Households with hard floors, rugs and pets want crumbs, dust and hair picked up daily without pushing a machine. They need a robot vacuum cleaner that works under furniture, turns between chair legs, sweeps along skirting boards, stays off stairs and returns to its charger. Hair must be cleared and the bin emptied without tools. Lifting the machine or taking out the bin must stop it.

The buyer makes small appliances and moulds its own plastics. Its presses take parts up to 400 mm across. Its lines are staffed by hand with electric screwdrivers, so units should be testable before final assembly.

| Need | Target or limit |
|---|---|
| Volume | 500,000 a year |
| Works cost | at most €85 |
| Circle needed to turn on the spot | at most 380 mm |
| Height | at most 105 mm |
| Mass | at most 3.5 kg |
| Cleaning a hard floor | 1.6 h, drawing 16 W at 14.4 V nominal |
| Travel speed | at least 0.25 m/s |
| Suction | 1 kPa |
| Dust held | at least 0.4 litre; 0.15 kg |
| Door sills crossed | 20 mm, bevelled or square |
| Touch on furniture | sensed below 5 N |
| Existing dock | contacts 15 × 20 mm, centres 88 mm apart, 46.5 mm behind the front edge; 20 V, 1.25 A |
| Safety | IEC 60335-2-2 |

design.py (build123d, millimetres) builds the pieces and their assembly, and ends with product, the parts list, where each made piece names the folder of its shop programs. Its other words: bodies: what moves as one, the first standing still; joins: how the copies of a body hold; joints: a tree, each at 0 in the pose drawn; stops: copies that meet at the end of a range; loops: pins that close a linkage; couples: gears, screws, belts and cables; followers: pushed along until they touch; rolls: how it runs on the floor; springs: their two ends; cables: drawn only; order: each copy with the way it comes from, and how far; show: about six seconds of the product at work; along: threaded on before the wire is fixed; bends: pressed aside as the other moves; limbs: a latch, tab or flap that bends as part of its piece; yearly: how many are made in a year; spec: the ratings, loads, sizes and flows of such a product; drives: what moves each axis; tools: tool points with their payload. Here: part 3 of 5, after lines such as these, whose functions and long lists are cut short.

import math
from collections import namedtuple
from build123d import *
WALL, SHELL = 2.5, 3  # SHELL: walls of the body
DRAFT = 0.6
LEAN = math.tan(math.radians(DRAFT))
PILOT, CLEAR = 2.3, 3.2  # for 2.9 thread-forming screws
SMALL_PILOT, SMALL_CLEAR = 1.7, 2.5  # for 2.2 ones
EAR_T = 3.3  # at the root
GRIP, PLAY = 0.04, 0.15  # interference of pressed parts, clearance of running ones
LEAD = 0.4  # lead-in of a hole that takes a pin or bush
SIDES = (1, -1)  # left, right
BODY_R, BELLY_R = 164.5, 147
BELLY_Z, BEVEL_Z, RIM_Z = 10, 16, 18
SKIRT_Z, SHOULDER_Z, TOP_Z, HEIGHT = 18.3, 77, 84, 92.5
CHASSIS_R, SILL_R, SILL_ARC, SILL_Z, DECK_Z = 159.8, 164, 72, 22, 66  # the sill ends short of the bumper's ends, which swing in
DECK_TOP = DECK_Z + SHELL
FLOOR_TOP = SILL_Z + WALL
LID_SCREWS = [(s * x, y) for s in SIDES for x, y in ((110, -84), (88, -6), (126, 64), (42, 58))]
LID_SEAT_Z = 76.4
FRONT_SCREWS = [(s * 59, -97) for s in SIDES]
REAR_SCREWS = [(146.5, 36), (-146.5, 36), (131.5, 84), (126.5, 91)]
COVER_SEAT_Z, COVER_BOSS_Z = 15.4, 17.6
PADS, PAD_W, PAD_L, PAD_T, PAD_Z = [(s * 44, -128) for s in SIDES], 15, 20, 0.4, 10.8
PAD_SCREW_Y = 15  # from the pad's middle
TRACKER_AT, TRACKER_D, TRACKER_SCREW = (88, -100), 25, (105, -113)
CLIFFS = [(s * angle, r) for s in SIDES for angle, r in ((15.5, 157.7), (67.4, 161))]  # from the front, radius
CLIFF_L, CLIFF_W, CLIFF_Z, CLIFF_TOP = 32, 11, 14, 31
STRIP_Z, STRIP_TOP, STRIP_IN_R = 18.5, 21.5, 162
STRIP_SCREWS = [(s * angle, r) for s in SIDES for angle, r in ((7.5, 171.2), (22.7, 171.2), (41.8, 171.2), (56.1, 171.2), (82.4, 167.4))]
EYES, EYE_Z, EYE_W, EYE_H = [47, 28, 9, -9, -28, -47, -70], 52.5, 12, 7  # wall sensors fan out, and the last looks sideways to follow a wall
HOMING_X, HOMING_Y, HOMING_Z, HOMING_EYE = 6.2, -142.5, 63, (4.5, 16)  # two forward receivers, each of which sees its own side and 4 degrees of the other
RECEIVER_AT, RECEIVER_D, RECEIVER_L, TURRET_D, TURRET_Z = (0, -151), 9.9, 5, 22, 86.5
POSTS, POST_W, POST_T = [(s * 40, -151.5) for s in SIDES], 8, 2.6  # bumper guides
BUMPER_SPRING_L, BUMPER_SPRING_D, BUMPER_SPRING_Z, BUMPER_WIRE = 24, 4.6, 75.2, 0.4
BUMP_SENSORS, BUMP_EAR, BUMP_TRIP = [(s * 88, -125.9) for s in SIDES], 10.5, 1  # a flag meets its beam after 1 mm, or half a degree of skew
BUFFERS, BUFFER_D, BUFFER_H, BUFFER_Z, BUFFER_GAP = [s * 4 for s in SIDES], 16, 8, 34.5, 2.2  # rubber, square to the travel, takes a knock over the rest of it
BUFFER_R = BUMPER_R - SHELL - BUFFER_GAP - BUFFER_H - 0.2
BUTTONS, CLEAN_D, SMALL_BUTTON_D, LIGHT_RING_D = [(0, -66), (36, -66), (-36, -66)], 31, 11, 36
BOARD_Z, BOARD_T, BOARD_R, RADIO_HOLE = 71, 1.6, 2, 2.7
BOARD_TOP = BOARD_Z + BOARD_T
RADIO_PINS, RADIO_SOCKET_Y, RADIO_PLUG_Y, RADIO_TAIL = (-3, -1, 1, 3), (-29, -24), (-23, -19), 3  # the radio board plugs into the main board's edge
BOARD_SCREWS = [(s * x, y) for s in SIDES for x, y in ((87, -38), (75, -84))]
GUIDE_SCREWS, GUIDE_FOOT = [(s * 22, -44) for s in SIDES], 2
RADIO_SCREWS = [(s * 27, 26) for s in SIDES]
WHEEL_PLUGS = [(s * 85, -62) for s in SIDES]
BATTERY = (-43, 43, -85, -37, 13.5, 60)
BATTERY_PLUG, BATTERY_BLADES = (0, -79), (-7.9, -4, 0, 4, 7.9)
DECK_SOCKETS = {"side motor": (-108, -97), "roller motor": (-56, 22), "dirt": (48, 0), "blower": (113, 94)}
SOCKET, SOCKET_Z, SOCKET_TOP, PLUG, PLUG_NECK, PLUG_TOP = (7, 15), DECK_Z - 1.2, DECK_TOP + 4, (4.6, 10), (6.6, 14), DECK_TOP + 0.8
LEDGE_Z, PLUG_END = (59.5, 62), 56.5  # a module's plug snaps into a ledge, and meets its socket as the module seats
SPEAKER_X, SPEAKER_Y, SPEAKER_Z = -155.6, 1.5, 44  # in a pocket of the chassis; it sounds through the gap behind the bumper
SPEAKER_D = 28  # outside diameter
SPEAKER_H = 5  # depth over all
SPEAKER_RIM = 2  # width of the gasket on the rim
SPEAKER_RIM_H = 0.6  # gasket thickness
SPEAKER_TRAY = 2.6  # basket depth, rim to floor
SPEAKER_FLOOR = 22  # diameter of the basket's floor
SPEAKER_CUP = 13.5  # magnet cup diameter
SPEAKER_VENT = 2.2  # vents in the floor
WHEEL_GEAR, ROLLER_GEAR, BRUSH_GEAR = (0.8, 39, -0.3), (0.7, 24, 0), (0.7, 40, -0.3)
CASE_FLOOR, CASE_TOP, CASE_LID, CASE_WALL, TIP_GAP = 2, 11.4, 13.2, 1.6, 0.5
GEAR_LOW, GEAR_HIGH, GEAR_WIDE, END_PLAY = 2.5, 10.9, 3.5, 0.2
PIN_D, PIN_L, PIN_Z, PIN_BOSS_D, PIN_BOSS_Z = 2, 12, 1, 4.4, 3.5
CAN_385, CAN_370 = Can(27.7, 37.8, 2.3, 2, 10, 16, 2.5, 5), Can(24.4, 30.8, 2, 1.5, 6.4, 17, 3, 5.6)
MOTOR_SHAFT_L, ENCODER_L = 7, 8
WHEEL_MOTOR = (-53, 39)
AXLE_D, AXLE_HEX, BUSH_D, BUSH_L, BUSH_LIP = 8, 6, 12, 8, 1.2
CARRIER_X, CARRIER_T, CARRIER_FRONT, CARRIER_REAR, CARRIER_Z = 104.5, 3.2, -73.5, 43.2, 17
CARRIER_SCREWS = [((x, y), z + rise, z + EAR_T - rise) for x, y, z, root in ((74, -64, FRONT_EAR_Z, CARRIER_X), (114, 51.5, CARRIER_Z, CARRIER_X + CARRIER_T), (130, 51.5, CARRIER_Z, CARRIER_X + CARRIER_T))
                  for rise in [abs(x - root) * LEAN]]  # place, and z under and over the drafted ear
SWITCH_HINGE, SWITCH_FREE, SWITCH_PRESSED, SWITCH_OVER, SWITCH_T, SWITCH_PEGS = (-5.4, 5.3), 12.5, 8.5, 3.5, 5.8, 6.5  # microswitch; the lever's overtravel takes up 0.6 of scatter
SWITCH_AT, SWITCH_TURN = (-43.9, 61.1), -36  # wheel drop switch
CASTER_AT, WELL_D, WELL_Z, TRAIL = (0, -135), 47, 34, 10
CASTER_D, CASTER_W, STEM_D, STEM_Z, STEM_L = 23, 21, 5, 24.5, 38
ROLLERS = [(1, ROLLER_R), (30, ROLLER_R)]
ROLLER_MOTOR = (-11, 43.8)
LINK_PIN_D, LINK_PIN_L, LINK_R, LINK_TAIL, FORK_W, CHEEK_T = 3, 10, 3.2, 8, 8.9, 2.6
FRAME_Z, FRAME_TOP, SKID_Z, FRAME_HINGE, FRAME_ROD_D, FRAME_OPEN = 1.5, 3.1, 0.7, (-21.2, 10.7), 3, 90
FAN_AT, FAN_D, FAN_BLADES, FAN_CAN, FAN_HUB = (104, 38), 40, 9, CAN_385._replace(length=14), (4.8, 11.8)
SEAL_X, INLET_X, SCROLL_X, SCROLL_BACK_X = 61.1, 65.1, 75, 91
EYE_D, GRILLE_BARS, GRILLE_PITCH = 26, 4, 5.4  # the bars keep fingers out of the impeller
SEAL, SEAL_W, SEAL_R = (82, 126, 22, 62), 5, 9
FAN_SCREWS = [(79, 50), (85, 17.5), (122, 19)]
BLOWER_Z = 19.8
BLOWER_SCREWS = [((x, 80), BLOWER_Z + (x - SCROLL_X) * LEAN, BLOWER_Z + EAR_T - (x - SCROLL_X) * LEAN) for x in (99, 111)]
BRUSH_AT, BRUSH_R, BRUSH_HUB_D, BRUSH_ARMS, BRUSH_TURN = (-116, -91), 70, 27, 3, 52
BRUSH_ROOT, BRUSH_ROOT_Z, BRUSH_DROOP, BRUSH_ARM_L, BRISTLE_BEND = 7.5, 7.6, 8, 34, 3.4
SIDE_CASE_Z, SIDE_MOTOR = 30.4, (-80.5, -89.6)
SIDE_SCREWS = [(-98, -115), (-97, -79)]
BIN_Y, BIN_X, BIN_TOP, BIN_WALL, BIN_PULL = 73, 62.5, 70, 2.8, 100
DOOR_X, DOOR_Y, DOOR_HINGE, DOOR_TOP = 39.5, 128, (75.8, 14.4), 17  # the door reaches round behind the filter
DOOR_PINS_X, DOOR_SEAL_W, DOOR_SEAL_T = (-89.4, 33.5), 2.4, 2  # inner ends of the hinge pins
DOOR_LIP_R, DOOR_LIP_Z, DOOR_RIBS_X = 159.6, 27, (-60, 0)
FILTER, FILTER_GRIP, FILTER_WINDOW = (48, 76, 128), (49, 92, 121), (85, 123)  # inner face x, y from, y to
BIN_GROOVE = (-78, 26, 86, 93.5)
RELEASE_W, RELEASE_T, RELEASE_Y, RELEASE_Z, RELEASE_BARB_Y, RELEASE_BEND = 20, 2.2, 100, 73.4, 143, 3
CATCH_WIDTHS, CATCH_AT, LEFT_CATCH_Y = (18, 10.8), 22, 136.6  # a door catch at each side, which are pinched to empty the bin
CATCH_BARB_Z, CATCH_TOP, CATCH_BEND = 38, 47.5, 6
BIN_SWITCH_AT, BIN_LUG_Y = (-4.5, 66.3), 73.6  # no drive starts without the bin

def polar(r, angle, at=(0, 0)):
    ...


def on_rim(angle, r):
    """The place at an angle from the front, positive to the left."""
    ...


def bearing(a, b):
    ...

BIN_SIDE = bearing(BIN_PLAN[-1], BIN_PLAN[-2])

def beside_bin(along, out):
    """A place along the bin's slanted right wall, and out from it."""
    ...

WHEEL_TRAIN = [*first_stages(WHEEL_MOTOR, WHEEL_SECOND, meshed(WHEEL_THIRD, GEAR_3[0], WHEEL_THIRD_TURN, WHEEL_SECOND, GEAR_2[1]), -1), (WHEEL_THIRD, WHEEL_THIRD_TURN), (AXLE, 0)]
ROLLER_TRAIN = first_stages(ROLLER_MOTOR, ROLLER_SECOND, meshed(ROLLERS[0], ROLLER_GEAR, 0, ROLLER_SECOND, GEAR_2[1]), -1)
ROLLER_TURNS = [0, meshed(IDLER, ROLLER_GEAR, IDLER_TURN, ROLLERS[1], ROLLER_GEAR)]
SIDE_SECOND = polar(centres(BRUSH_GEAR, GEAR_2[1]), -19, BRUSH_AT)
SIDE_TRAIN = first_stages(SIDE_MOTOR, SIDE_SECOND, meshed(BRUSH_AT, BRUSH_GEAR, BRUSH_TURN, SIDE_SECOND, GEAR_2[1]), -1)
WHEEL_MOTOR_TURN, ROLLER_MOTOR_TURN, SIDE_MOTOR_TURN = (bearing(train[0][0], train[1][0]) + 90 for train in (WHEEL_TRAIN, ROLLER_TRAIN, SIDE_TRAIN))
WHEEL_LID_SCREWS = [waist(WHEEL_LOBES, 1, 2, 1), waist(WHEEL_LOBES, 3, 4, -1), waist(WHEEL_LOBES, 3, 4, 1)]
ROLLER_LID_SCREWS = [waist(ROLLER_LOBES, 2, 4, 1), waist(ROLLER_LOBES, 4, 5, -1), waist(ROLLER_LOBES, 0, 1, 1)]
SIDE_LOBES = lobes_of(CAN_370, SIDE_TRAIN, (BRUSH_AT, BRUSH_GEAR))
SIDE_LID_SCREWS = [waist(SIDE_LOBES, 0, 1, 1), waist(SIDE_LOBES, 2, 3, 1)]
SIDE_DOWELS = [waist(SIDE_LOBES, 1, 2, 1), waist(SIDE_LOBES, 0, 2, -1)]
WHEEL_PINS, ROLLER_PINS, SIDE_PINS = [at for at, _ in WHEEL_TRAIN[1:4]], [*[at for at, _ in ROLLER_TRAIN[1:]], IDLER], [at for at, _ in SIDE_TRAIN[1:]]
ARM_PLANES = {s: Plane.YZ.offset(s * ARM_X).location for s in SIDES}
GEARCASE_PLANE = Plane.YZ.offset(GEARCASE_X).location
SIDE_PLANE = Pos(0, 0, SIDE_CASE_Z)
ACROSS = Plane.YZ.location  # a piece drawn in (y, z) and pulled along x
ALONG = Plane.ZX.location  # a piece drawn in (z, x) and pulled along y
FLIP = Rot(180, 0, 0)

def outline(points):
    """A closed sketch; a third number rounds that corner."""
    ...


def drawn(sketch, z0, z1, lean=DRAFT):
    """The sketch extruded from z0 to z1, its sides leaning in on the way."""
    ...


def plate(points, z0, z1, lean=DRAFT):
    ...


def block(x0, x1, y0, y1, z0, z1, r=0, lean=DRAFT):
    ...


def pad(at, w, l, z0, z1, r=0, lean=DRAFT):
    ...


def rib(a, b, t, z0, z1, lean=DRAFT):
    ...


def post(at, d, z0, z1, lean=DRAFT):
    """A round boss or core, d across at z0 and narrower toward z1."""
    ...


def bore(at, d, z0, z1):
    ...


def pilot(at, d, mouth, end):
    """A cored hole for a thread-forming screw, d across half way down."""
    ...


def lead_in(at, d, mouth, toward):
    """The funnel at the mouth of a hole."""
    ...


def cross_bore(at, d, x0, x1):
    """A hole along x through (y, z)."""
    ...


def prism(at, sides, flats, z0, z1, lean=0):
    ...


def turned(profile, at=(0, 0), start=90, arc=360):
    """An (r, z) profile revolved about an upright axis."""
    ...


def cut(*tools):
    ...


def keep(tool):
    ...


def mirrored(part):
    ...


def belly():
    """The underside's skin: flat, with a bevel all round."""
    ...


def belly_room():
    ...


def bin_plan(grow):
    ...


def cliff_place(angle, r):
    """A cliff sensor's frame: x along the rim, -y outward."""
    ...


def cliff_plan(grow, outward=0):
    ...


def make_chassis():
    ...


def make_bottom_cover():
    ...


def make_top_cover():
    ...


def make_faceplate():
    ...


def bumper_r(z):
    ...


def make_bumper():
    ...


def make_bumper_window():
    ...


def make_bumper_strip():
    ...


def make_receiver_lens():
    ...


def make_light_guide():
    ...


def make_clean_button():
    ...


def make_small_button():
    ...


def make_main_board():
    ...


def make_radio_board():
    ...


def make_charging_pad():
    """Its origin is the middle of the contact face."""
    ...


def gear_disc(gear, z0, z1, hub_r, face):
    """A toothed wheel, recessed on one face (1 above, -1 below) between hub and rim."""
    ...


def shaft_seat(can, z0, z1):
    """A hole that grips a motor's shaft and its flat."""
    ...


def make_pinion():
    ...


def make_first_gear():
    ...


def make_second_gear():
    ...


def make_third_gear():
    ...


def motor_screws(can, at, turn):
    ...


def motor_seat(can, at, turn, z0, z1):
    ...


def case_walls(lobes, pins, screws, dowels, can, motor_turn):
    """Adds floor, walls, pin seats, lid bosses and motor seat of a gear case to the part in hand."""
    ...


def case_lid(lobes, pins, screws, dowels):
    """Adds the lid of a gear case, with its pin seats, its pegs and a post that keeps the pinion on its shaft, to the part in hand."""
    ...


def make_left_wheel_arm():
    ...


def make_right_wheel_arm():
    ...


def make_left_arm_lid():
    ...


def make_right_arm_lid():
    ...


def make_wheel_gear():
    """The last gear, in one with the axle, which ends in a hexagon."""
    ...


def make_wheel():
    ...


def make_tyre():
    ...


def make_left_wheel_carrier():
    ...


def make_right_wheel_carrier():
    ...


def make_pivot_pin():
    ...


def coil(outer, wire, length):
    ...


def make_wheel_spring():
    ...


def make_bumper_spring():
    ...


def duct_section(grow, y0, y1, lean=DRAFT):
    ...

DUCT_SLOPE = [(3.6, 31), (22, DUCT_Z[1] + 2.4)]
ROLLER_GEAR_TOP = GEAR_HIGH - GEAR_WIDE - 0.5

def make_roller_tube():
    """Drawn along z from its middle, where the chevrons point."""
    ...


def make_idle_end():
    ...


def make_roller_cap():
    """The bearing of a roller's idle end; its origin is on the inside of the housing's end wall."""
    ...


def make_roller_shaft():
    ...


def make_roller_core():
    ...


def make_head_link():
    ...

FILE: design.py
# ---------------------------------------------------------------- blower: drawn in (y, z), along x

def volute(grow):
    """Opens from the tongue, round below and ahead of the impeller, to the outlet above and behind it."""
    y, z = FAN_AT
    r = FAN_D / 2 + grow
    lip = polar(FAN_D / 2 + 1, 20, FAN_AT)[1] - grow  # the outlet's floor
    tongue = y + math.sqrt((r + 1) ** 2 - (lip - z) ** 2), lip
    with BuildSketch() as section:
        with BuildLine():
            ThreePointArc(tongue, polar(r + 2, -70, FAN_AT), polar(r + 3.6, 200, FAN_AT))
            ThreePointArc(polar(r + 3.6, 200, FAN_AT), polar(r + 4.8, 145, FAN_AT), (y, z + r + 5.6))
            mouth = y + 24 + (0 if grow else 2)
            Polyline((y, z + r + 5.6), (mouth, z + r + 5.6), (mouth, lip), tongue)
        make_face()
    return section.sketch


def make_blower_scroll():
    with BuildPart() as scroll:
        add([drawn(volute(2.2), SCROLL_X, SCROLL_BACK_X + 2), *[post(at, 5.6, SCROLL_X, SCROLL_X + 8) for at in FAN_SCREWS]])
        add([block(75.5, 88, BLOWER_Z, BLOWER_Z + EAR_T, SCROLL_X, 116), block(85, 86.8, BLOWER_Z + 1, 34, SCROLL_BACK_X + 1, 106)])
        cut(drawn(volute(0), SCROLL_X, SCROLL_BACK_X), *[pilot(at, SMALL_PILOT, SCROLL_X, SCROLL_X + 8) for at in FAN_SCREWS])
        cut(*motor_seat(FAN_CAN, FAN_AT, 0, SCROLL_BACK_X, SCROLL_BACK_X + 2))
        cut(*[bore(at, CLEAR, under - 1, over + 1).moved(ACROSS.inverse()) for at, under, over in BLOWER_SCREWS])
    return scroll.part


def make_blower_inlet():
    with BuildPart() as inlet:
        add([drawn(volute(2.2), SCROLL_X - 2, SCROLL_X, 0), *[bore(at, 5.6, SCROLL_X - 2, SCROLL_X) for at in FAN_SCREWS]])
        add([block(*SEAL, SCROLL_X - 2, SCROLL_X, SEAL_R, 0), block(*SEAL, SCROLL_X - 2, INLET_X, SEAL_R)])
        cut(block(SEAL[0] + 3, SEAL[1] - 3, SEAL[2] + 3, SEAL[3] - 3, INLET_X, SCROLL_X - 2, 6))
        cut(post(FAN_AT, EYE_D, SCROLL_X - 2, SCROLL_X, 35), *[bore(at, SMALL_CLEAR, SCROLL_X - 2, SCROLL_X) for at in FAN_SCREWS])
        add([pad((FAN_AT[0], FAN_AT[1] + (k - (GRILLE_BARS - 1) / 2) * GRILLE_PITCH), EYE_D + 2, 1.4, SCROLL_X, SCROLL_X - 4) for k in range(GRILLE_BARS)])
    return inlet.part


def make_blower_seal():
    with BuildPart() as seal:
        add(block(*SEAL, 0, INLET_X - SEAL_X, SEAL_R, 0))
        cut(block(SEAL[0] + SEAL_W, SEAL[1] - SEAL_W, SEAL[2] + SEAL_W, SEAL[3] - SEAL_W, 0, INLET_X - SEAL_X, SEAL_R - SEAL_W, 0))
    return seal.part


def make_impeller():
    """Drawn from the motor's face toward the inlet, with blades that curve backward."""
    (back, nose), front = FAN_HUB, SCROLL_BACK_X + 2 - SCROLL_X - 0.6
    with BuildSketch() as blade:
        SlotArc(Edge.make_three_point_arc(polar(9.5, 0), polar(14.5, -22), polar(FAN_D / 2 - 1, -42)), 1.3)
    vane = drawn(blade.sketch, back + 1.4, front)
    with BuildPart() as impeller:
        add(turned([(0, back), (FAN_D / 2 + 0.1, back), (FAN_D / 2, back + 1.4), (4.5, back + 1.4), (2.8, back + 3), (2.6, nose), (0, nose)]))
        with PolarLocations(0, FAN_BLADES):
            add(vane)
        cut(shaft_seat(FAN_CAN, 0, front))
    return impeller.part


# ---------------------------------------------------------------- side brush

PEG_Z, PEG_AF = (17.4, 22), 5  # the square that drives the hub, from the motor's face
SNAP_NECK, SNAP_BARB, SNAP_BARB_W, SNAP_SLOT, SNAP_FLOOR = 4.4, 5, 2, 1, 1.7  # two prongs on the square's end snap through the hub's floor
HUB_TOP, HUB_Z = SIDE_CASE_Z - PEG_Z[0], 4.2


def make_side_gear_case():
    with BuildPart() as case:
        add([bore(at, 8, 0, CASE_FLOOR) for at in SIDE_SCREWS] + [rib(at, SIDE_SECOND, 7.6, 0, CASE_FLOOR, 0) for at in SIDE_SCREWS])
        case_walls(SIDE_LOBES, SIDE_PINS, SIDE_LID_SCREWS, SIDE_DOWELS, CAN_370, SIDE_MOTOR_TURN)
        add(bore(BRUSH_AT, 8, CASE_FLOOR, GEAR_LOW - END_PLAY))
        cut(bore(BRUSH_AT, 4 + PLAY, PIN_Z, GEAR_LOW), *[bore(at, CLEAR, 0, CASE_FLOOR) for at in SIDE_SCREWS])
    return mirrored(case.part)


def make_side_gear_lid():
    with BuildPart() as lid:
        case_lid(SIDE_LOBES, SIDE_PINS, SIDE_LID_SCREWS, SIDE_DOWELS)
        add([turned([(13.9, CASE_LID), (15.5, CASE_LID), (15.4, PEG_Z[0] - 0.4), (14, PEG_Z[0] - 0.4)], BRUSH_AT), post(BRUSH_AT, 12, CASE_LID, PEG_Z[0] - 0.4)])
        cut(bore(BRUSH_AT, AXLE_D + PLAY, CASE_TOP, PEG_Z[0]), lead_in(BRUSH_AT, AXLE_D, CASE_TOP, CASE_LID))
    return mirrored(lid.part)


def make_brush_gear():
    with BuildPart() as gear:
        add(gear_disc(BRUSH_GEAR, GEAR_LOW, ROLLER_GEAR_TOP, 5.4, 1))
        add([bore((0, 0), 4, PIN_Z + END_PLAY, GEAR_LOW), post((0, 0), 9.6, ROLLER_GEAR_TOP, CASE_TOP - END_PLAY), bore((0, 0), AXLE_D, CASE_TOP - END_PLAY, PEG_Z[0]), prism((0, 0), 4, PEG_AF, *PEG_Z, DRAFT)])
        r, floor = SNAP_NECK / 2, PEG_Z[1] + SNAP_FLOOR
        tip = floor + 1.7
        add(turned([(0, PEG_Z[1]), (r, PEG_Z[1]), (r - 0.02, tip - 0.2), (r - 0.2, tip), (0, tip)]))
        barb = turned([(0, floor), (r + 0.05, floor), (SNAP_BARB / 2, floor + 0.5), (SNAP_BARB / 2, floor + 0.8), (r - 0.1, floor + 1.4), (0, floor + 1.4)])  # ramped both ways, so that the hub pulls off
        add(barb & block(-SNAP_BARB_W / 2, SNAP_BARB_W / 2, -3, 3, floor - 1, tip, lean=0))  # only where the prongs' bending draws it in
        cut(post((0, 0), 2.5, tip, 3.5), block(-3, 3, -SNAP_SLOT / 2, SNAP_SLOT / 2, PEG_Z[0], tip + 1, lean=0))
    return gear.part


BRUSH_PEG = (10, 2.6, 4.4)  # on an arm: radius from the axis, diameter, height


def make_brush_hub():
    r, seat = BRUSH_HUB_D / 2, SIDE_CASE_Z - PEG_Z[1]
    turns = [360 * k / BRUSH_ARMS for k in range(BRUSH_ARMS)]
    with BuildPart() as hub:
        add(turned([(0, HUB_Z), (5.5, HUB_Z), (r - 1.2, 7.6, 7), (r, HUB_TOP), (0, HUB_TOP)]))
        with BuildPart(mode=Mode.SUBTRACT):  # cored from above between the arms
            add(turned([(5, HUB_TOP), (5.2, 6.4), (r - 2.8, 9), (r - 1.8, HUB_TOP)]))
            cut(*[rib((0, 0), polar(r, a), 8, HUB_Z, HUB_TOP + 1) for a in turns])
        cut(*[block(BRUSH_ROOT - 0.2, r + 1, -2.4, 2.4, HUB_Z, BRUSH_ROOT_Z + 1.8).moved(Rot(0, 0, a)) for a in turns])
        cut(*[bore(polar(BRUSH_PEG[0], a), BRUSH_PEG[1] - 0.3, HUB_Z, HUB_TOP) for a in turns])
        cut(prism((0, 0), 4, PEG_AF + PLAY, HUB_TOP, seat, DRAFT), bore((0, 0), SNAP_NECK + PLAY, HUB_Z, HUB_TOP), bore((0, 0), 6.6, HUB_Z, seat - SNAP_FLOOR))
    return hub.part


BRUSH_ARM_PLACE = Pos(BRUSH_ROOT, 0, BRUSH_ROOT_Z) * Rot(0, BRUSH_DROOP, 0)
TUFT_D, TUFT_SOCKET, TUFT_ROOT = 2.4, 2, 6  # the rubber stretches over the tuft


def make_brush_arm():
    """Drawn along x from its root; its peg stands upright in the hub."""
    upright = BRUSH_ARM_PLACE.inverse()
    with BuildPart() as arm:
        add(turned([(0, 0.3), (2.2, 0.3, 0.8), (1.9, BRUSH_ARM_L), (0, BRUSH_ARM_L)]).moved(ACROSS))
        add(bore((BRUSH_PEG[0], 0), BRUSH_PEG[1], BRUSH_ROOT_Z, BRUSH_ROOT_Z + BRUSH_PEG[2] + 0.8).moved(upright))
        cut(block(0, 15, -5, 5, BRUSH_ROOT_Z + 1.8, 20, lean=0).moved(upright) - bore((BRUSH_PEG[0], 0), BRUSH_PEG[1], 0, 30).moved(upright))
        cut(cross_bore((0, 0), TUFT_SOCKET, BRUSH_ARM_L - TUFT_ROOT, BRUSH_ARM_L))
    return arm.part


# ---------------------------------------------------------------- bin

def bin_skin(inset, z0, z1):
    with BuildPart() as skin:
        add(drawn(bin_plan(-inset), z0, z1))
        keep(post((0, 0), 2 * (BODY_R - inset), z0, z1))
    return skin.part


DOOR_LUG = [(-99, BIN_Y), (-96.1, BIN_Y), (-98.1, 79.2), (-101, 79.2)]  # under the right wall
DOOR_NOTCH = (DOOR_LUG[1][0] + 0.3, DOOR_HINGE[0] + 5.4)
DOOR_PIN_SEAT = LINK_PIN_D + PLAY
CATCH_PLACES = [Pos(*beside_bin(CATCH_AT, 0)) * Rot(0, 0, BIN_SIDE), Pos(BIN_X, LEFT_CATCH_Y) * Rot(0, 0, -90)]  # on the bin's right and left wall, y outward


def within_bin(inset, points):
    with BuildSketch() as plan:
        add(bin_plan(-inset))
        Circle(BODY_R - inset, mode=Mode.INTERSECT)
        add(outline(points), mode=Mode.INTERSECT)
    return plan.sketch


def door_edge(left, front, behind_sill, *notch):
    """What lies right of and behind the sill, and behind y = front, less a notch round the lug: its corner, and the x at which it meets the front."""
    return [(left, front), (left, behind_sill), (80, behind_sill), (80, 180), (-140, 180), (-140, notch[1]), notch[:2], (notch[2], front)]


def catch_sides(z0, z1, reach):
    """The room outside each catch, as a slide along x leaves it."""
    corners = [[tuple((place * Pos(s * (wide / 2 - 1.2), -4)).position)[:2] for s in SIDES] for place, wide in zip(CATCH_PLACES, CATCH_WIDTHS)]
    return [plate([a, b, *[(x + math.copysign(reach, x), y) for x, y in (b, a)]], z0, z1, 0) for a, b in corners]


def catch_windows(reach):
    return catch_sides(CATCH_BARB_Z - 0.05, CATCH_TOP - 1.2, reach)


def catch_dish(reach):
    """Lets a fingertip into the left catch's narrow window."""
    return block(LEFT_CATCH_Y - 7, LEFT_CATCH_Y + 5.4, CATCH_BARB_Z - 4, CATCH_TOP + 3, BIN_X - 1.4, BIN_X + reach, 3, 0).moved(ACROSS)

def filter_barb(grow):
    """A ridge on the front wall of the filter's pocket, ramped both ways; grown, the groove in the filter."""
    x, y = FILTER[0] + 7, FILTER[1]
    ridge = [(x - 1.3 - grow, y - 1), (x - 1.3 - grow, y), (x - grow, y + 1.1 + grow), (x + 1 + grow, y + 1.1 + grow), (x + 4 + grow, y), (x + 4 + grow, y - 1)]
    return plate(ridge, BIN_TOP - BIN_WALL, SKIRT_Z, 0) if grow else plate(ridge, BIN_TOP - BIN_WALL, 48)


def sill_tongue(grow, beyond):
    """Locates the sill for welding."""
    return block(FILTER[0] - grow, BIN_X + beyond, FILTER[1] - 2 - grow, FILTER[1] - 1 + grow, SKIRT_Z, SKIRT_Z + 0.8, lean=0)


def make_bin_body():
    filter_x, filter_front, filter_rear = FILTER
    roof = BIN_TOP - BIN_WALL
    with BuildPart() as body:
        add(bin_skin(0, SKIRT_Z, BIN_TOP))
        cut(plate([(BIN_X - 5, BIN_Y - 2.5), (BIN_X + 2.2, BIN_Y + 5.5), (BIN_X + 2.2, BIN_Y - 2.5)], BIN_TOP, SKIRT_Z + 2))  # leads the blower's seal on
        add([block(BIN_X - 1, BIN_X + 2.8, y0, y1, SKIRT_Z, SKIRT_Z + 2, lean=0) for y0, y1 in ((BIN_Y + 0.5, filter_front), (filter_rear, 139))])  # runners
        add(plate([(-98, 74), (-102.6, 74), (-107.6, 89), (-103, 89)], SKIRT_Z, SKIRT_Z + 2, 0))
        with BuildPart(mode=Mode.SUBTRACT):
            add(bin_skin(BIN_WALL, SKIRT_Z, roof))
            cut(block(filter_x - 2.8, BIN_X + 2, BIN_Y - 2, filter_rear + 2.8, roof, SKIRT_Z), post((0, RELEASE_Y), 6.4, roof, 62))
        add([post((0, RELEASE_Y), 7, BIN_TOP, RELEASE_Z), plate(DOOR_LUG, SKIRT_Z, 10.8)])
        add([pad((0, y), RELEASE_W - 1, 1.6, BIN_TOP, RELEASE_Z + RELEASE_T) for y in (RELEASE_Y - 5.9, BIN_LUG_Y + 0.8)])  # one keeps the release straight, the other presses the bin switch
        cut(block(filter_x, BIN_X + 5, filter_front, filter_rear, SKIRT_Z, roof), block(filter_x - 4, filter_x + 1, *FILTER_WINDOW, SKIRT_Z, roof - 4))
        cut(duct_section(0, BIN_Y - 1, BIN_Y + 4, 0), pilot((0, RELEASE_Y), PILOT, RELEASE_Z, 64), cross_bore(DOOR_HINGE, DOOR_PIN_SEAT, -110, -90))
        add(filter_barb(0))
        cut(*catch_windows(10), catch_dish(10), sill_tongue(0.05, 5))
    return body.part


def bin_tray(plan):
    """Adds the part of the bin's floor that lies within a plan."""
    with BuildSketch() as edge:
        add(bin_plan(0))
        add(outline(plan), mode=Mode.INTERSECT)
    with BuildSketch() as inside:
        add(edge.sketch)
        offset(amount=-2.2, kind=Kind.INTERSECTION)
    add(belly() & drawn(edge.sketch, RIM_Z, BELLY_Z - 1))
    cut(belly_room() & drawn(inside.sketch, RIM_Z + 0.3, BELLY_Z))


def make_bin_door():
    x0, x1, y0, y1 = BIN_GROOVE
    right = DOOR_NOTCH[0]
    with BuildPart() as door:
        bin_tray(door_edge(DOOR_X, 60, DOOR_Y, *DOOR_NOTCH, right))
        cut(block(-140, 80, 60, 180, DOOR_TOP, RIM_Z + 1, lean=0))  # room for the seal
        add(block(x0 - 1.6, x1 + 1.6, y0 - 1.6, y1 + 1.6, BELLY_Z + 2, BELLY_Z + 4, lean=10))
        cut(block(*BIN_GROOVE, BELLY_Z, BELLY_Z + 1.8, lean=25))
        cut(*[rib((x, y0 - 5), (x, y1), 1.2, BELLY_Z, BELLY_Z + 0.3, 0) for x, y1 in ((x0 - 4, 119), (x1 + 4, 128))], rib((x0 - 4, y0 - 5), (x1 + 4, y0 - 5), 1.2, BELLY_Z, BELLY_Z + 0.3, 0))
        add(block(right + 1, DOOR_X - 1, BIN_Y + 1, BIN_Y + 4, BELLY_Z + 2, DOOR_TOP))
        add(turned([(DOOR_LIP_R - 2.4, DOOR_TOP - 1.6), (DOOR_LIP_R, DOOR_TOP - 1.6), (DOOR_LIP_R - 0.2, DOOR_LIP_Z), (DOOR_LIP_R - 2.2, DOOR_LIP_Z)], start=69, arc=62))  # lip and ribs keep the door flat on its seal
        for x in DOOR_RIBS_X:
            end = math.sqrt((DOOR_LIP_R - 1.2) ** 2 - x * x)
            profile = [(BIN_Y + 3.5, BELLY_Z + 2.4), (end - 10, BELLY_Z + 2.4), (end, DOOR_TOP - 1.2), (end, DOOR_LIP_Z), (DOOR_Y - 20, DOOR_LIP_Z - 2), (BIN_Y + 3.5, DOOR_TOP)]
            add(plate(profile, x - 1, x + 1, 0).moved(ACROSS) & block(x - 0.9, x + 0.9, BIN_Y, BODY_R, BELLY_Z, DOOR_LIP_Z))
        add([block(*xs, BIN_Y + 1.5, DOOR_HINGE[0] + 3, BELLY_Z + 2, DOOR_TOP) for xs in ((right + 1.5, DOOR_PINS_X[0] + 1.5), (DOOR_PINS_X[1] - 1.5, DOOR_X - 1.5))])  # knuckles
        cut(plate([(BIN_Y - 1, DOOR_TOP - 1.8), (BIN_Y + 1.8, DOOR_TOP + 1), (BIN_Y - 1, DOOR_TOP + 1)], -110, 50, 0).moved(ACROSS))
        cut(*[cross_bore(DOOR_HINGE, LINK_PIN_D - GRIP, x, x + math.copysign(8, x)) for x in DOOR_PINS_X])
        for place, wide in zip(CATCH_PLACES, CATCH_WIDTHS):  # each catch covers its window from inside, and its barb's slope draws the door in
            add([block(-wide / 2, wide / 2, -5, -2.95, BELLY_Z + 3, CATCH_TOP).moved(place), block(-wide / 2 - 1.4, wide / 2 + 1.4, -4, -1, BELLY_Z + 3, DOOR_TOP).moved(place)])
            add(plate([(-4, CATCH_BARB_Z - 0.4), (-1.3, CATCH_BARB_Z + 0.6), (-1.3, CATCH_BARB_Z + 3), (-4, CATCH_TOP - 1.8)], 2.4 - wide / 2, wide / 2 - 2.4, 0).moved(place * ACROSS))
    return door.part


def make_door_seal():
    """Foam on the door's rim, under the bin's walls."""
    (notch_x, notch_y), front, (_, (lug_front, _), (lug_x, lug_y), _) = DOOR_NOTCH, BIN_Y + 1.6, DOOR_LUG
    with BuildPart() as seal:
        add(drawn(within_bin(0.3, door_edge(DOOR_X + 0.8, front, DOOR_Y - 0.8, lug_x - 0.1, lug_y - 0.1, lug_front - 0.6)), 0, DOOR_SEAL_T, 0))
        cut(drawn(within_bin(0.3 + DOOR_SEAL_W, door_edge(DOOR_X - 2, front + DOOR_SEAL_W, DOOR_Y + BIN_WALL, notch_x + 2, notch_y + 2, notch_x + 2)), 0, DOOR_SEAL_T, 0))
        cut(block(FILTER[0] - 0.4, 80, DOOR_Y - 2, DOOR_Y + 0.2, 0, DOOR_SEAL_T, lean=0))  # clears the filter
    return seal.part


def make_bin_sill():
    """The floor under the filter, welded to the bin; it carries the door's left pin."""
    grip_x, grip_front, grip_rear = FILTER_GRIP
    with BuildPart() as sill:
        bin_tray([(DOOR_X + 0.4, 60), (80, 60), (80, DOOR_Y - 0.4), (DOOR_X + 0.4, DOOR_Y - 0.4)])
        add(block(DOOR_X + 0.6, FILTER[0], BIN_Y + 0.5, BIN_Y + 2, RIM_Z, SKIRT_Z, lean=0))
        add([block(FILTER[0] - 2.4, BIN_X - 0.1, FILTER[1] - 2.4, DOOR_Y - 0.6, BELLY_Z + 2, SKIRT_Z), block(DOOR_X + 1, FILTER[0] - 1, BIN_Y + 1, DOOR_HINGE[0] + 3.5, BELLY_Z + 2, RIM_Z)])
        cut(block(FILTER[0] + 0.4, BIN_X - 2.2, FILTER[1] - 0.2, DOOR_Y - 2.8, SKIRT_Z, BELLY_Z + 2.4))
        cut(plate([(grip_x - 0.3, grip_front - 0.3, 5), (70, grip_front - 0.3), (70, grip_rear + 0.3), (grip_x - 0.3, grip_rear + 0.3, 6)], BELLY_Z - 1, SKIRT_Z + 1))
        add(sill_tongue(0, -0.5))
        cut(rib((DOOR_X + 2.5, BIN_Y + 6), (BIN_X + 1, BIN_Y + 6), 0.8, BELLY_Z, BELLY_Z + 0.3, 0))  # seam line
        cut(cross_bore(DOOR_HINGE, DOOR_PIN_SEAT, DOOR_X, DOOR_X + 4.4))
    return sill.part


def make_bin_release():
    """Drawn in (y, z), along x: a leaf with a barb, and a pad in the robot's shoulder to press it down."""
    z, top, y = RELEASE_Z, RELEASE_Z + RELEASE_T, RELEASE_BARB_Y
    with BuildPart() as release:
        add(plate([(RELEASE_Y - 5, z), (163.6, z), (163.6, SHOULDER_Z, 1), (153.6, 81.6), (153.6, 79.4), (161.4, top), (y, top), (y, top + 2.5), (y - 1, top + 2.5), (y - 6, top), (RELEASE_Y - 5, top)], 0, RELEASE_W / 2))
        mirror(about=Plane.XY)
        cut(bore((0, RELEASE_Y), CLEAR, z - 1, z + 4).moved(ACROSS.inverse()))
    return release.part


# ---------------------------------------------------------------- bought parts

def screw(d, length, head_d, head_h, point):
    with BuildPart() as part:
        add(turned([(0, -length), (d / 2 - point * 0.45, -length), (d / 2, point - length), (d / 2, 0), (head_d / 2, 0), (head_d / 2, head_h * 0.55), (head_d * 0.33, head_h), (0, head_h)]))
        cut(*[pad((0, 0), head_d * 0.52, head_d * 0.13, head_h * 0.5, head_h, lean=0).moved(Rot(0, 0, a)) for a in (45, 135)])
    return part.part


def make_screw():
    return screw(2.9, 9.5, 5.5, 2.4, 2.3)


def make_small_screw():
    return screw(2.2, 6.5, 4.2, 1.8, 1.8)


def make_motor_screw():
    return screw(CAN_385.thread, 5, CAN_385.head, 2.1, 0.4)


def make_side_motor_screw():
    return screw(CAN_370.thread, 5, CAN_370.head, 2.4, 0.4)


def dowel(d, length):
    with BuildPart() as pin:
        add(bore((0, 0), d, 0, length))
        chamfer(pin.edges().filter_by(GeomType.CIRCLE), d / 10)
    return pin.part


def knurled_pin(length):
    """A hinge pin with a straight knurl at z = 0. Its ridges stand 0.08 proud until it is driven; drawn as driven"""
    with BuildPart() as pin:
        add(dowel(LINK_PIN_D, length))
        cut(*[bore(polar(LINK_PIN_D / 2 + 0.05, a), 0.36, 0, 3) for a in range(15, 360, 30)])
    return pin.part


def make_link_pin():
    with BuildPart() as pin:
        add([knurled_pin(LINK_PIN_L), bore((0, 0), 5, -1, 0)])
        cut(turned([(LINK_PIN_D / 2 - 0.6, LINK_PIN_L), (LINK_PIN_D, LINK_PIN_L), (LINK_PIN_D, LINK_PIN_L - 3.5)]))
    return pin.part


def make_bush():
    with BuildPart() as bush:
        add(coil(BUSH_D, (BUSH_D - AXLE_D) / 2, BUSH_L))
        chamfer(bush.edges().filter_by(GeomType.CIRCLE), LEAD)
    return bush.part


def push_on_washer(d):
    r = (d - GRIP) / 2
    with BuildPart() as clip:
        add(turned([(r, 0.5), (r + 1, 0), (r + 2, 0), (r + 2, 0.25), (r + 1.1, 0.25), (r, 0.8)]))
    return clip.part


def tag_places(d, count):
    return [polar(d / 3, 360 * k / count) for k in range(count)]


def motor(can, tail, tags=2):
    """A can motor with its face on z = 0; tail is the length of an encoder, or 0 for bare solder tags."""
    r, boss, back = can.d / 2, can.boss / 2, -can.length
    with BuildPart() as body:
        add(turned([(0, 2), (boss, 2), (boss, 0), (r, 0, 0.9), (r, back + 4), (r - 0.5, back + 4), (r - 0.5, back), (boss, back), (boss, back - 2), (0, back - 2)]))
        cut(bore((0, 0), can.shaft + 0.04, -3, 2), *[bore(at, can.thread, -5, 0) for at in motor_screws(can, (0, 0), 0)])
        add([pad(at, 0.4, 2.8, back, back - 3.5, lean=0) for at in tag_places(can.d, tags)])
        if tail:
            add([bore((0, 0), can.d - 2, back - 3.6, back - 2), bore((0, 0), 14, back - tail, back - 3.6)])  # Hall board, and the cap over the magnet disc
    return body.part


def motor_shaft(can, length=MOTOR_SHAFT_L, flat_from=GEAR_LOW - 0.2):
    with BuildPart() as shaft:
        add(bore((0, 0), can.shaft, -2.9, length))
        chamfer(shaft.edges().group_by(Axis.Z)[-1], 0.2)
        cut(block(can.flat - can.shaft / 2, 2, -2, 2, flat_from, length, lean=0))
    return shaft.part


def make_switch_case():
    with BuildPart() as case:
        add([block(-6.4, 6.4, -1.5, 5, -SWITCH_T / 2, SWITCH_T / 2, 0.4, 0), *[block(x - 0.25, x + 0.25, -5, -1.5, -0.6, 0.6, lean=0) for x in (-5.1, 0, 5.1)]])
        cut(*[bore((s * SWITCH_PEGS / 2, 0), 2, -3, 3) for s in SIDES], block(-2.8, -0.2, 2.2, 5, -0.9, 0.9, lean=0), bore(SWITCH_HINGE, 1.3, -1.7, 1.7))
    return case.part


def make_switch_lever():
    """Drawn along x from its hinge, with a curled end."""
    with BuildPart() as lever:
        add([bore((0, 0), 1.2, -1.6, 1.6), block(0, 10, -0.15, 0.15, -1.6, 1.6, lean=0), bore((10, 0.5), 1.6, -1.6, 1.6), block(3.2, 4.6, -2, 0, -0.8, 0.8, lean=0)])
    return lever.part


def make_tact_switch():
    with BuildPart() as body:
        add([pad((0, 0), 6, 6, 0, 3.5, 0.3, 0), *[pad((s * 3.6, t * 2.25), 1.8, 0.7, 0, 0.3, lean=0) for s in SIDES for t in SIDES]])
        cut(bore((0, 0), 3.7, 2.4, 3.5))
    return body.part


def make_tact_plunger():
    with BuildPart() as plunger:
        add([bore((0, 0), 3.5, 2.7, 4.3), prism((0, 0), 4, 2.4, 4.3, 7.3)])
    return plunger.part


def make_cliff_sensor():
    x = CLIFF_L / 2
    with BuildPart() as sensor:
        add(plate(cliff_plan(0), CLIFF_Z, CLIFF_TOP, 0))
        fillet(sensor.faces().sort_by(Axis.Z)[0].edges(), 0.8)
        cut(block(-13, -7.5, -3.5, 2, CLIFF_Z, CLIFF_Z + 1, 2, 0), block(-5.5, 12.5, -3.5, 3, CLIFF_Z, CLIFF_Z + 1, 2.5, 0))  # windows of emitter and detector
        for s in SIDES:  # latches
            cut(block(*sorted((s * (x - 2), s * (x - 0.8))), -6, 6, CLIFF_Z + 3, CLIFF_TOP, lean=0))
            add(plate([(FLOOR_TOP + 0.05, s * (x - 0.4)), (FLOOR_TOP + 0.05, s * (x + 0.8)), (FLOOR_TOP + 3, s * (x - 0.4))], -4.2, -1.6, 0).moved(ALONG))
    return sensor.part


def make_floor_tracker():
    r, ear = TRACKER_D / 2, (TRACKER_SCREW[0] - TRACKER_AT[0], TRACKER_SCREW[1] - TRACKER_AT[1])
    with BuildPart() as tracker:
        add(turned([(0, 15.5), (2, 15.5), (2.6, 14.5), (4.4, 14.5), (5, 17), (r - 3, 17), (r - 1, 11.6), (r, 11.6), (r, SILL_Z - 2), (r + 2, SILL_Z - 2), (r + 2, SILL_Z), (r, SILL_Z), (r, 32), (0, 32)]))
        add([rib((0, 0), ear, 7, SILL_Z - 2, SILL_Z, 0), bore(ear, 7, SILL_Z - 2, SILL_Z), *[bore(polar(7.4, a), 3, 15.6, 18) for a in (25, 80)]])
        cut(bore(ear, CLEAR, 0, 30))
    return tracker.part


def make_bump_sensor():
    """A slotted photo-interrupter; the flag enters along y."""
    with BuildPart() as sensor:
        add([block(-6, 6, -2.5, 2.5, 0, 8.4, 0.5, 0), block(-BUMP_EAR - 2.6, 0, -2.5, 2.5, 0, 1.6, 1, 0)])
        cut(block(-1.6, 1.6, -3, 3, 2.6, 9, lean=0), bore((-BUMP_EAR, 0), SMALL_CLEAR, 0, 2))
    return sensor.part


def make_wall_sensors():
    """Each emitter and detector looks out along its own radius."""
    z0, z1, r = EYE_Z - 4.5, EYE_Z + 4.5, bumper_r(EYE_Z) - SHELL
    with BuildPart() as strip:
        add(turned([(bumper_r(z0) - SHELL, z0), (bumper_r(z1) - SHELL, z1), (bumper_r(z1) - SHELL - 1.6, z1), (bumper_r(z0) - SHELL - 1.6, z0)], start=EYES[-1] - 93, arc=EYES[0] - EYES[-1] + 6))
        add([bore((EYE_Z, s * 2.2), 3, 1 - r, -0.7 - r).moved(Rot(0, 0, a) * ALONG) for a in EYES for s in SIDES])
    return strip.part


def make_dock_receiver():
    with BuildPart() as receiver:
        add(turned([(0, 0), (RECEIVER_D / 2, 0), (RECEIVER_D / 2, RECEIVER_L), (2.5, RECEIVER_L), (2.5, RECEIVER_L + 2, 1.9), (0, RECEIVER_L + 2)]))
    return receiver.part


def make_buffer():
    with BuildPart() as buffer:
        add(turned([(0, 0), (BUFFER_D / 2, 0), (BUFFER_D / 2 - 1.3, -BUFFER_H), (0, -BUFFER_H)]))
    return buffer.part


def edge_connector(y0, y1, tails):
    """Adds the housing and the solder tails, centred on y = tails, of a right-angle connector to the part in hand."""
    add([block(RADIO_PINS[0] - 1.3, RADIO_PINS[-1] + 1.3, y0, y1, 0, 2.4, lean=0), *[pad((x, tails), 0.5, RADIO_TAIL + 1, 0, 0.3, lean=0) for x in RADIO_PINS]])


def make_radio_socket():
    y0, y1 = RADIO_SOCKET_Y
    with BuildPart() as socket:
        edge_connector(y0, y1, y0 - 1)
        cut(*[prism((1.2, x), 4, 0.5 - GRIP, y0 + 1, y1).moved(ALONG) for x in RADIO_PINS], *[lead_in((1.2, x), 0.6, y1, y0).moved(ALONG) for x in RADIO_PINS])
    return socket.part


def make_radio_plug():
    y0, y1 = RADIO_PLUG_Y
    with BuildPart() as plug:
        edge_connector(y0, y1, y1 + 1)
        add([prism((1.2, x), 4, 0.5, y0 - 4.4, y0).moved(ALONG) for x in RADIO_PINS])
    return plug.part


def make_speaker_basket():
    a, b, g = SPEAKER_D / 2 - SPEAKER_RIM - 0.8, SPEAKER_FLOOR / 2, -SPEAKER_RIM_H
    with BuildPart() as basket:
        with BuildSketch(Plane.XZ):  # 0.5 mm sheet, pressed to a tray with a flat rim
            with BuildLine():
                Polyline((0, -SPEAKER_TRAY), (b, -SPEAKER_TRAY), (a, g), (SPEAKER_D / 2, g), (SPEAKER_D / 2, g - 0.5), (a + 0.5, g - 0.5), (b + 0.4, -SPEAKER_TRAY - 0.5), (0, -SPEAKER_TRAY - 0.5), close=True)
            make_face()
        revolve(axis=Axis.Z)
        with PolarLocations((SPEAKER_CUP + SPEAKER_FLOOR) / 4, 6):
            Cylinder(SPEAKER_VENT / 2, 100, mode=Mode.SUBTRACT)
        with Locations((0, 0, -SPEAKER_H)):
            Cylinder(SPEAKER_CUP / 2, SPEAKER_H - SPEAKER_TRAY, align=(Align.CENTER, Align.CENTER, Align.MIN))  # the magnet in its cup
        fillet(basket.edges().group_by(Axis.Z)[0], 0.5)
    return basket.part


def make_speaker_cone():
    a, g, c = SPEAKER_D / 2 - SPEAKER_RIM, -SPEAKER_RIM_H, SPEAKER_CUP * 0.36
    roll, low = 0.07 * SPEAKER_D, -SPEAKER_TRAY + 0.6
    with BuildPart() as cone:
        with BuildSketch(Plane.XZ):  # rim, roll, cone and dome: one curve drawn twice, 0.25 mm apart
            with BuildLine():
                for up in (0, 0.25):
                    Line((a - 0.02, g + up), (a - 0.8, g + up))
                    ThreePointArc((a - 0.8, g + up), (a - 0.8 - roll / 2, g + up + 0.1 * roll), (a - 0.8 - roll, g + up))
                    Line((a - 0.8 - roll, g + up), (c, low + up))
                    ThreePointArc((c, low + up), (c / 2, low + up + 0.19 * c), (0, low + up + 0.25 * c))
                Line((a - 0.02, g), (a - 0.02, g + 0.25))
                Line((0, low + 0.25 * c), (0, low + 0.25 * c + 0.25))
            make_face()
        revolve(axis=Axis.Z)
    return cone.part


def make_speaker_gasket():
    with BuildPart() as gasket:
        Cylinder(SPEAKER_D / 2, SPEAKER_RIM_H, align=(Align.CENTER, Align.CENTER, Align.MAX))
        Cylinder(SPEAKER_D / 2 - SPEAKER_RIM, SPEAKER_RIM_H, align=(Align.CENTER, Align.CENTER, Align.MAX), mode=Mode.SUBTRACT)
    return gasket.part


def make_speaker_terminals():
    wide = (SPEAKER_FLOOR - SPEAKER_CUP) / 2 - 0.6
    with BuildPart() as terminals:
        with Locations((0, -(SPEAKER_FLOOR + SPEAKER_CUP) / 4, -SPEAKER_TRAY - 0.5)):
            Box(SPEAKER_CUP * 0.38, wide, 0.6, align=(Align.CENTER, Align.CENTER, Align.MAX))
        with Locations((-SPEAKER_CUP * 0.1, -(SPEAKER_FLOOR + SPEAKER_CUP) / 4, -SPEAKER_TRAY - 1.1), (SPEAKER_CUP * 0.1, -(SPEAKER_FLOOR + SPEAKER_CUP) / 4, -SPEAKER_TRAY - 1.1)):
            Cylinder(min(wide, SPEAKER_CUP * 0.2) * 0.4, 0.2, align=(Align.CENTER, Align.CENTER, Align.MAX))  # solder
    return terminals.part


def make_dirt_sensor():
    with BuildPart() as disc:
        add([bore((0, 0), 15, 0, 0.3), bore((0, 0), 10, 0.3, 0.6)])
    return disc.part


def make_battery():
    with BuildPart() as pack:
        add(block(*BATTERY, 4, 0))
        fillet(pack.faces().sort_by(Axis.Z)[0].edges(), 1)
        cut(pad(BATTERY_PLUG, 22.4, 6.4, BATTERY[5] - 6, BATTERY[5], lean=0))
    return pack.part


def make_battery_contacts():
    with BuildPart() as contacts:
        add([pad((0, 0), 22, 6, BATTERY[5], BOARD_Z, lean=0), *[pad((x, 0), 0.8, 5, BATTERY[5] - 6, BATTERY[5], lean=0) for x in BATTERY_BLADES]])
    return contacts.part


def wings(long, panel, top):
    """The latches of a connector, which catch on top of a panel."""
    wing = [(-1.6, top), (-0.5, top), (0.7, panel + 0.05), (0, panel + 0.05), (-1, top - 0.8), (-1.6, top - 0.8)]
    return [plate([(s * (long / 2 + y), z) for y, z in wing], -1.5, 1.5, 0).moved(ACROSS) for s in SIDES]


def socket_mouth():
    return pad((0, 0), *PLUG, SOCKET_Z, PLUG_TOP + 0.2, lean=0), pad((0, 0), PLUG[0] + 2, PLUG[1] + 2, SOCKET_Z, SOCKET_Z + 1.3, lean=45)


def make_deck_socket():
    """It snaps into the deck from below, where it takes the plug of a module."""
    (wide, long), top = SOCKET, SOCKET_TOP
    with BuildPart() as socket:
        add([pad((0, 0), wide + 2, long + 2, SOCKET_Z, DECK_Z, lean=0), pad((0, 0), wide, long, DECK_Z, DECK_TOP - 0.5, 0.5, 0), pad((0, 0), wide, long - 3, DECK_TOP - 0.5, top, lean=0)])
        add(wings(long, DECK_TOP, top))
        cut(*socket_mouth())
    return socket.part


def make_wheel_socket():
    with BuildPart() as socket:
        add(pad((0, 0), SOCKET[0] + 1, SOCKET[1] - 1, SOCKET_Z, BOARD_Z, 0.5, 0))
        cut(*socket_mouth())
    return socket.part


def make_module_plug():
    (wide, long), (under, over), blade = PLUG_NECK, LEDGE_Z, [v + GRIP for v in PLUG]
    with BuildPart() as plug:
        add([pad((0, 0), *blade, PLUG_END, PLUG_TOP - 0.8, lean=0), pad((0, 0), *blade, PLUG_TOP - 0.8, PLUG_TOP, lean=45)])
        add([pad((0, 0), wide + 2, long + 2, under - 1.3, under - 0.05, lean=0), pad((0, 0), wide, long, under - 0.05, over - 0.5, 0.5, 0), pad((0, 0), 3, long - 3, over - 0.5, SOCKET_Z - 0.3, lean=0)])
        add(wings(long, over, SOCKET_Z - 0.3))
    return plug.part


def make_filter():
    x, front, rear = FILTER
    grip_x, grip_front, grip_rear = FILTER_GRIP
    z1 = BIN_TOP - BIN_WALL
    pleats = 14
    (y0, y1), low, high = FILTER_WINDOW, SEAL[2] + 4, SEAL[3] - 4  # the blower's seal bears on the frame all round
    step = (y1 - y0 + 1) / pleats
    fold = [(x + 1.5 if k % 2 else BIN_X - 2, y0 - 0.5 + k * step) for k in range(pleats + 1)]
    with BuildPart() as cartridge:
        add(block(x, BIN_X + 5, front + 0.1, rear - 0.1, SKIRT_Z, z1) & block(0, BIN_X, 0, 170, 0, 90, lean=0))
        cut(filter_barb(0.1), block(x - 1, BIN_X + 1, front + 2.4, front + 3.4, 34, z1, lean=0))  # the groove lies in a springy tongue of the frame
        cut(block(x - 1, BIN_X + 1, y0, y1, low, high, lean=0))
        add(plate([*fold, *[(u + 1.2, v) for u, v in reversed(fold)]], low - 0.5, high + 0.5, 0))
        add(plate([(grip_x, grip_front, 4.7), (BIN_X - 0.5, grip_front), (BIN_X - 0.5, grip_rear), (grip_x, grip_rear, 5.7)], BELLY_Z + 0.4, SKIRT_Z, 1.5))
    return cartridge.part


def make_tuft():
    """Nylon bristles, drawn along z from the mouth of the arm, and bent up as the floor bends them."""
    length = BRUSH_R - BRUSH_ROOT - BRUSH_ARM_L
    with BuildPart() as tuft:
        add(bore((0, 0), TUFT_D, -TUFT_ROOT, 2))
        add([bore((0, 0), 1.1, 1, length).moved(Pos(k * 0.3, 0) * Rot(-BRISTLE_BEND, k * 3.2, 0)) for k in range(-2, 3)])
    return tuft.part


# ---------------------------------------------------------------- assembly

def in_case(case, at, turn=0, z=0, over=False):
    """The place of a part in a gear case (plane, way): at a level from the motor's face, and turned over or not."""
    plane, way = case
    return plane * Pos(*at, way * z) * Rot(0, 0, turn) * (FLIP if (way < 0) != over else Location())


def spot(case, at, z=6):
    return list(in_case(case, at, 0, z).position)


def from_below(places, z):
    return [Pos(*at, z) * FLIP for at in places]


def from_above(places, z):
    return [Pos(*at, z) for at in places]


def at_x(x, way=1):
    return Plane.YZ.offset(x).location, way


WHEEL_CASES = [(ARM_PLANES[s], s) for s in SIDES]
ROLLER_CASE, SIDE_CASE, FAN_CASE = (GEARCASE_PLANE, -1), (SIDE_PLANE, -1), at_x(SCROLL_BACK_X + 2, -1)
CASES = [*WHEEL_CASES, ROLLER_CASE, SIDE_CASE]
TRAINS = [WHEEL_TRAIN, WHEEL_TRAIN, ROLLER_TRAIN, SIDE_TRAIN]
MOTOR_SEATS = [*[(case, WHEEL_MOTOR, WHEEL_MOTOR_TURN) for case in WHEEL_CASES], (ROLLER_CASE, ROLLER_MOTOR, ROLLER_MOTOR_TURN), (FAN_CASE, FAN_AT, 0)]  # with the face of a 385
CASE_PINS = [WHEEL_PINS, WHEEL_PINS, ROLLER_PINS, SIDE_PINS]
CASE_SCREWS = [WHEEL_LID_SCREWS, WHEEL_LID_SCREWS, ROLLER_LID_SCREWS, SIDE_LID_SCREWS]
SWITCH_PLACES = [Pos(s * (CARRIER_X - SWITCH_T / 2), 0, 0) * ACROSS * Pos(*SWITCH_AT) * Rot(0, 0, SWITCH_TURN) * FLIP for s in SIDES]
BIN_SWITCH_PLACE, LEVER_PLACE = Pos(*BIN_SWITCH_AT, DECK_TOP + SWITCH_T / 2), Pos(*SWITCH_HINGE) * Rot(0, 0, SWITCH_FREE - SWITCH_PRESSED)
CASTER_AXLE = (CASTER_AT[1] + TRAIL, CASTER_D / 2)
BRUSH_PLACE = Pos(*BRUSH_AT) * Rot(0, 0, BRUSH_TURN)
ARM_PLACES = [BRUSH_PLACE * Rot(0, 0, 360 * k / BRUSH_ARMS) * BRUSH_ARM_PLACE for k in range(BRUSH_ARMS)]
DIRT_AT = (40, *[(a + b) / 2 for a, b in zip(*DUCT_SLOPE)])
DIRT_PLACE = Pos(*DIRT_AT) * Rot(bearing(*DUCT_SLOPE), 0, 0)
SPEAKER_PLACE = Plane((SPEAKER_X - (DECK_Z - SPEAKER_Z) * LEAN, SPEAKER_Y, SPEAKER_Z), x_dir=(0, 1, 0), z_dir=(-1, 0, LEAN)).location
SPRING_Y = POSTS[0][1] + POST_T / 2

if __name__ == "__main__":
    screw_9, screw_6, motor_screw, gear_pin, link_pin, door_pin = make_screw(), make_small_screw(), make_motor_screw(), dowel(PIN_D, PIN_L), make_link_pin(), knurled_pin(LINK_PIN_L)
    pinion, first_gear, second_gear, third_gear, wheel_gear, wheel, tyre = make_pinion(), make_first_gear(), make_second_gear(), make_third_gear(), make_wheel_gear(), make_wheel(), make_tyre()
    wheel_motor, shaft, bush, pivot_pin, wheel_spring = motor(CAN_385, ENCODER_L), motor_shaft(CAN_385), make_bush(), make_pivot_pin(), make_wheel_spring()
    tube, roller_shaft, core, idle_end, cap, link = make_roller_tube(), make_roller_shaft(), make_roller_core(), make_idle_end(), make_roller_cap(), make_head_link()
    cliff_sensor, charging_pad, bump_sensor, bumper_spring, small_button = make_cliff_sensor(), make_charging_pad(), make_bump_sensor(), make_bumper_spring(), make_small_button()
    switch_case, switch_lever, tact_switch, tact_plunger, brush_arm, tuft = make_switch_case(), make_switch_lever(), make_tact_switch(), make_tact_plunger(), make_brush_arm(), make_tuft()
    deck_socket, wheel_socket, module_plug, rod_clip, side_motor_screw = make_deck_socket(), make_wheel_socket(), make_module_plug(), push_on_washer(FRAME_ROD_D), make_side_motor_screw()
    receiver, buffer = make_dock_receiver(), make_buffer()
    rollers = list(zip(ROLLERS, ROLLER_TURNS))
    assembly = Compound(children=[
        Location() * make_chassis(),  # Chassis-1
        Location() * make_bottom_cover(),  # Bottom cover-1
        Location() * make_top_cover(),  # Top cover-1
        Location() * make_faceplate(),  # Faceplate-1
        *[place * screw_9 for place in from_below(FRONT_SCREWS + REAR_SCREWS, COVER_SEAT_Z)],  # Cover screw
        *[place * screw_9 for place in from_above(LID_SCREWS, LID_SEAT_Z + 2.2)],  # Top screw
        *[cliff_place(*c) * cliff_sensor for c in CLIFFS],  # Cliff sensor
        *[Pos(*at, PAD_Z) * charging_pad for at in PADS],  # Charging pad
        *[Pos(x, y + PAD_SCREW_Y, SILL_Z - PAD_T) * FLIP * screw_6 for x, y in PADS],  # Pad screw
        Pos(*TRACKER_AT) * make_floor_tracker(),  # Floor tracker-1
        Pos(*TRACKER_SCREW, SILL_Z - 2) * FLIP * screw_9,  # Tracker screw-1
        SPEAKER_PLACE * make_speaker_basket(),  # Speaker basket-1
        SPEAKER_PLACE * make_speaker_cone(),  # Speaker cone-1
        SPEAKER_PLACE * make_speaker_gasket(),  # Speaker gasket-1
        SPEAKER_PLACE * make_speaker_terminals(),  # Speaker terminals-1
        *[Pos(x, y, DECK_TOP) * Rot(0, 0, 0 if x > 0 else 180) * bump_sensor for x, y in BUMP_SENSORS],  # Bump sensor
        *[Pos(x - math.copysign(BUMP_EAR, x), y, DECK_TOP + 1.6) * screw_6 for x, y in BUMP_SENSORS],  # Sensor screw
        BIN_SWITCH_PLACE * switch_case,  # Bin switch-1
        BIN_SWITCH_PLACE * LEVER_PLACE * switch_lever,  # Bin switch lever-1
        *[Pos(*at) * deck_socket for at in DECK_SOCKETS.values()],  # Deck socket
        *[Pos(*at) * wheel_socket for at in WHEEL_PLUGS],  # Wheel socket
        *[Pos(*at) * module_plug for at in [*DECK_SOCKETS.values(), *WHEEL_PLUGS]],  # Module plug
        Location() * make_battery(),  # Battery-1
        Pos(*BATTERY_PLUG) * make_battery_contacts(),  # Battery contacts-1
        Pos(0, 0, BOARD_Z) * make_main_board(),  # Main board-1
        Pos(0, 0, BOARD_Z) * make_radio_board(),  # Radio board-1
        Pos(0, 0, BOARD_TOP) * make_radio_socket(),  # Radio socket-1
        Pos(0, 0, BOARD_TOP) * make_radio_plug(),  # Radio plug-1
        *[place * screw_9 for place in from_above(BOARD_SCREWS, BOARD_TOP) + from_above(GUIDE_SCREWS, BOARD_TOP + GUIDE_FOOT)],  # Board screw
        *[place * screw_6 for place in from_above(RADIO_SCREWS, BOARD_TOP)],  # Radio screw
        Location() * make_light_guide(),  # Light guide-1
        *[place * tact_switch for place in from_above(BUTTONS, BOARD_TOP)],  # Tact switch
        *[place * tact_plunger for place in from_above(BUTTONS, BOARD_TOP)],  # Tact plunger
        Pos(*BUTTONS[0], BOARD_TOP) * make_clean_button(),  # Clean button-1
        *[place * small_button for place in from_above(BUTTONS[1:], BOARD_TOP)],  # Small button

        Location() * make_bumper(),  # Bumper-1
        Location() * make_bumper_window(),  # Bumper window-1
        Location() * make_bumper_strip(),  # Bumper strip-1

        *[Pos(*on_rim(*at), STRIP_Z + 1.8) * FLIP * screw_6 for at in STRIP_SCREWS],  # Strip screw
        Location() * make_wall_sensors(),  # Wall sensors-1
        Pos(*RECEIVER_AT) * make_receiver_lens(),  # Receiver lens-1
        Pos(*RECEIVER_AT, TURRET_Z - RECEIVER_L) * receiver,  # Dock receiver-1
        *[Pos(s * HOMING_X, HOMING_Y, HOMING_Z) * Rot(90, 0, 0) * receiver for s in SIDES],  # Forward receiver
        *[Pos(*on_rim(a, BUFFER_R), BUFFER_Z) * Rot(0, 0, a) * Rot(-90 - DRAFT, 0, 0) * buffer for a in BUFFERS],  # Buffer
        *[Pos(x, SPRING_Y, BUMPER_SPRING_Z) * ALONG * bumper_spring for x, _ in POSTS],  # Bumper spring

        ARM_PLANES[1] * make_left_wheel_carrier(),  # Left wheel carrier-1
        ARM_PLANES[-1] * make_right_wheel_carrier(),  # Right wheel carrier-1
        ARM_PLANES[1] * make_left_wheel_arm(),  # Left wheel arm-1
        ARM_PLANES[-1] * make_right_wheel_arm(),  # Right wheel arm-1
        ARM_PLANES[1] * make_left_arm_lid(),  # Left arm lid-1
        ARM_PLANES[-1] * make_right_arm_lid(),  # Right arm lid-1
        *[Pos(s * x, y, z) * FLIP * screw_9 for s in SIDES for (x, y), z, _ in CARRIER_SCREWS],  # Carrier screw
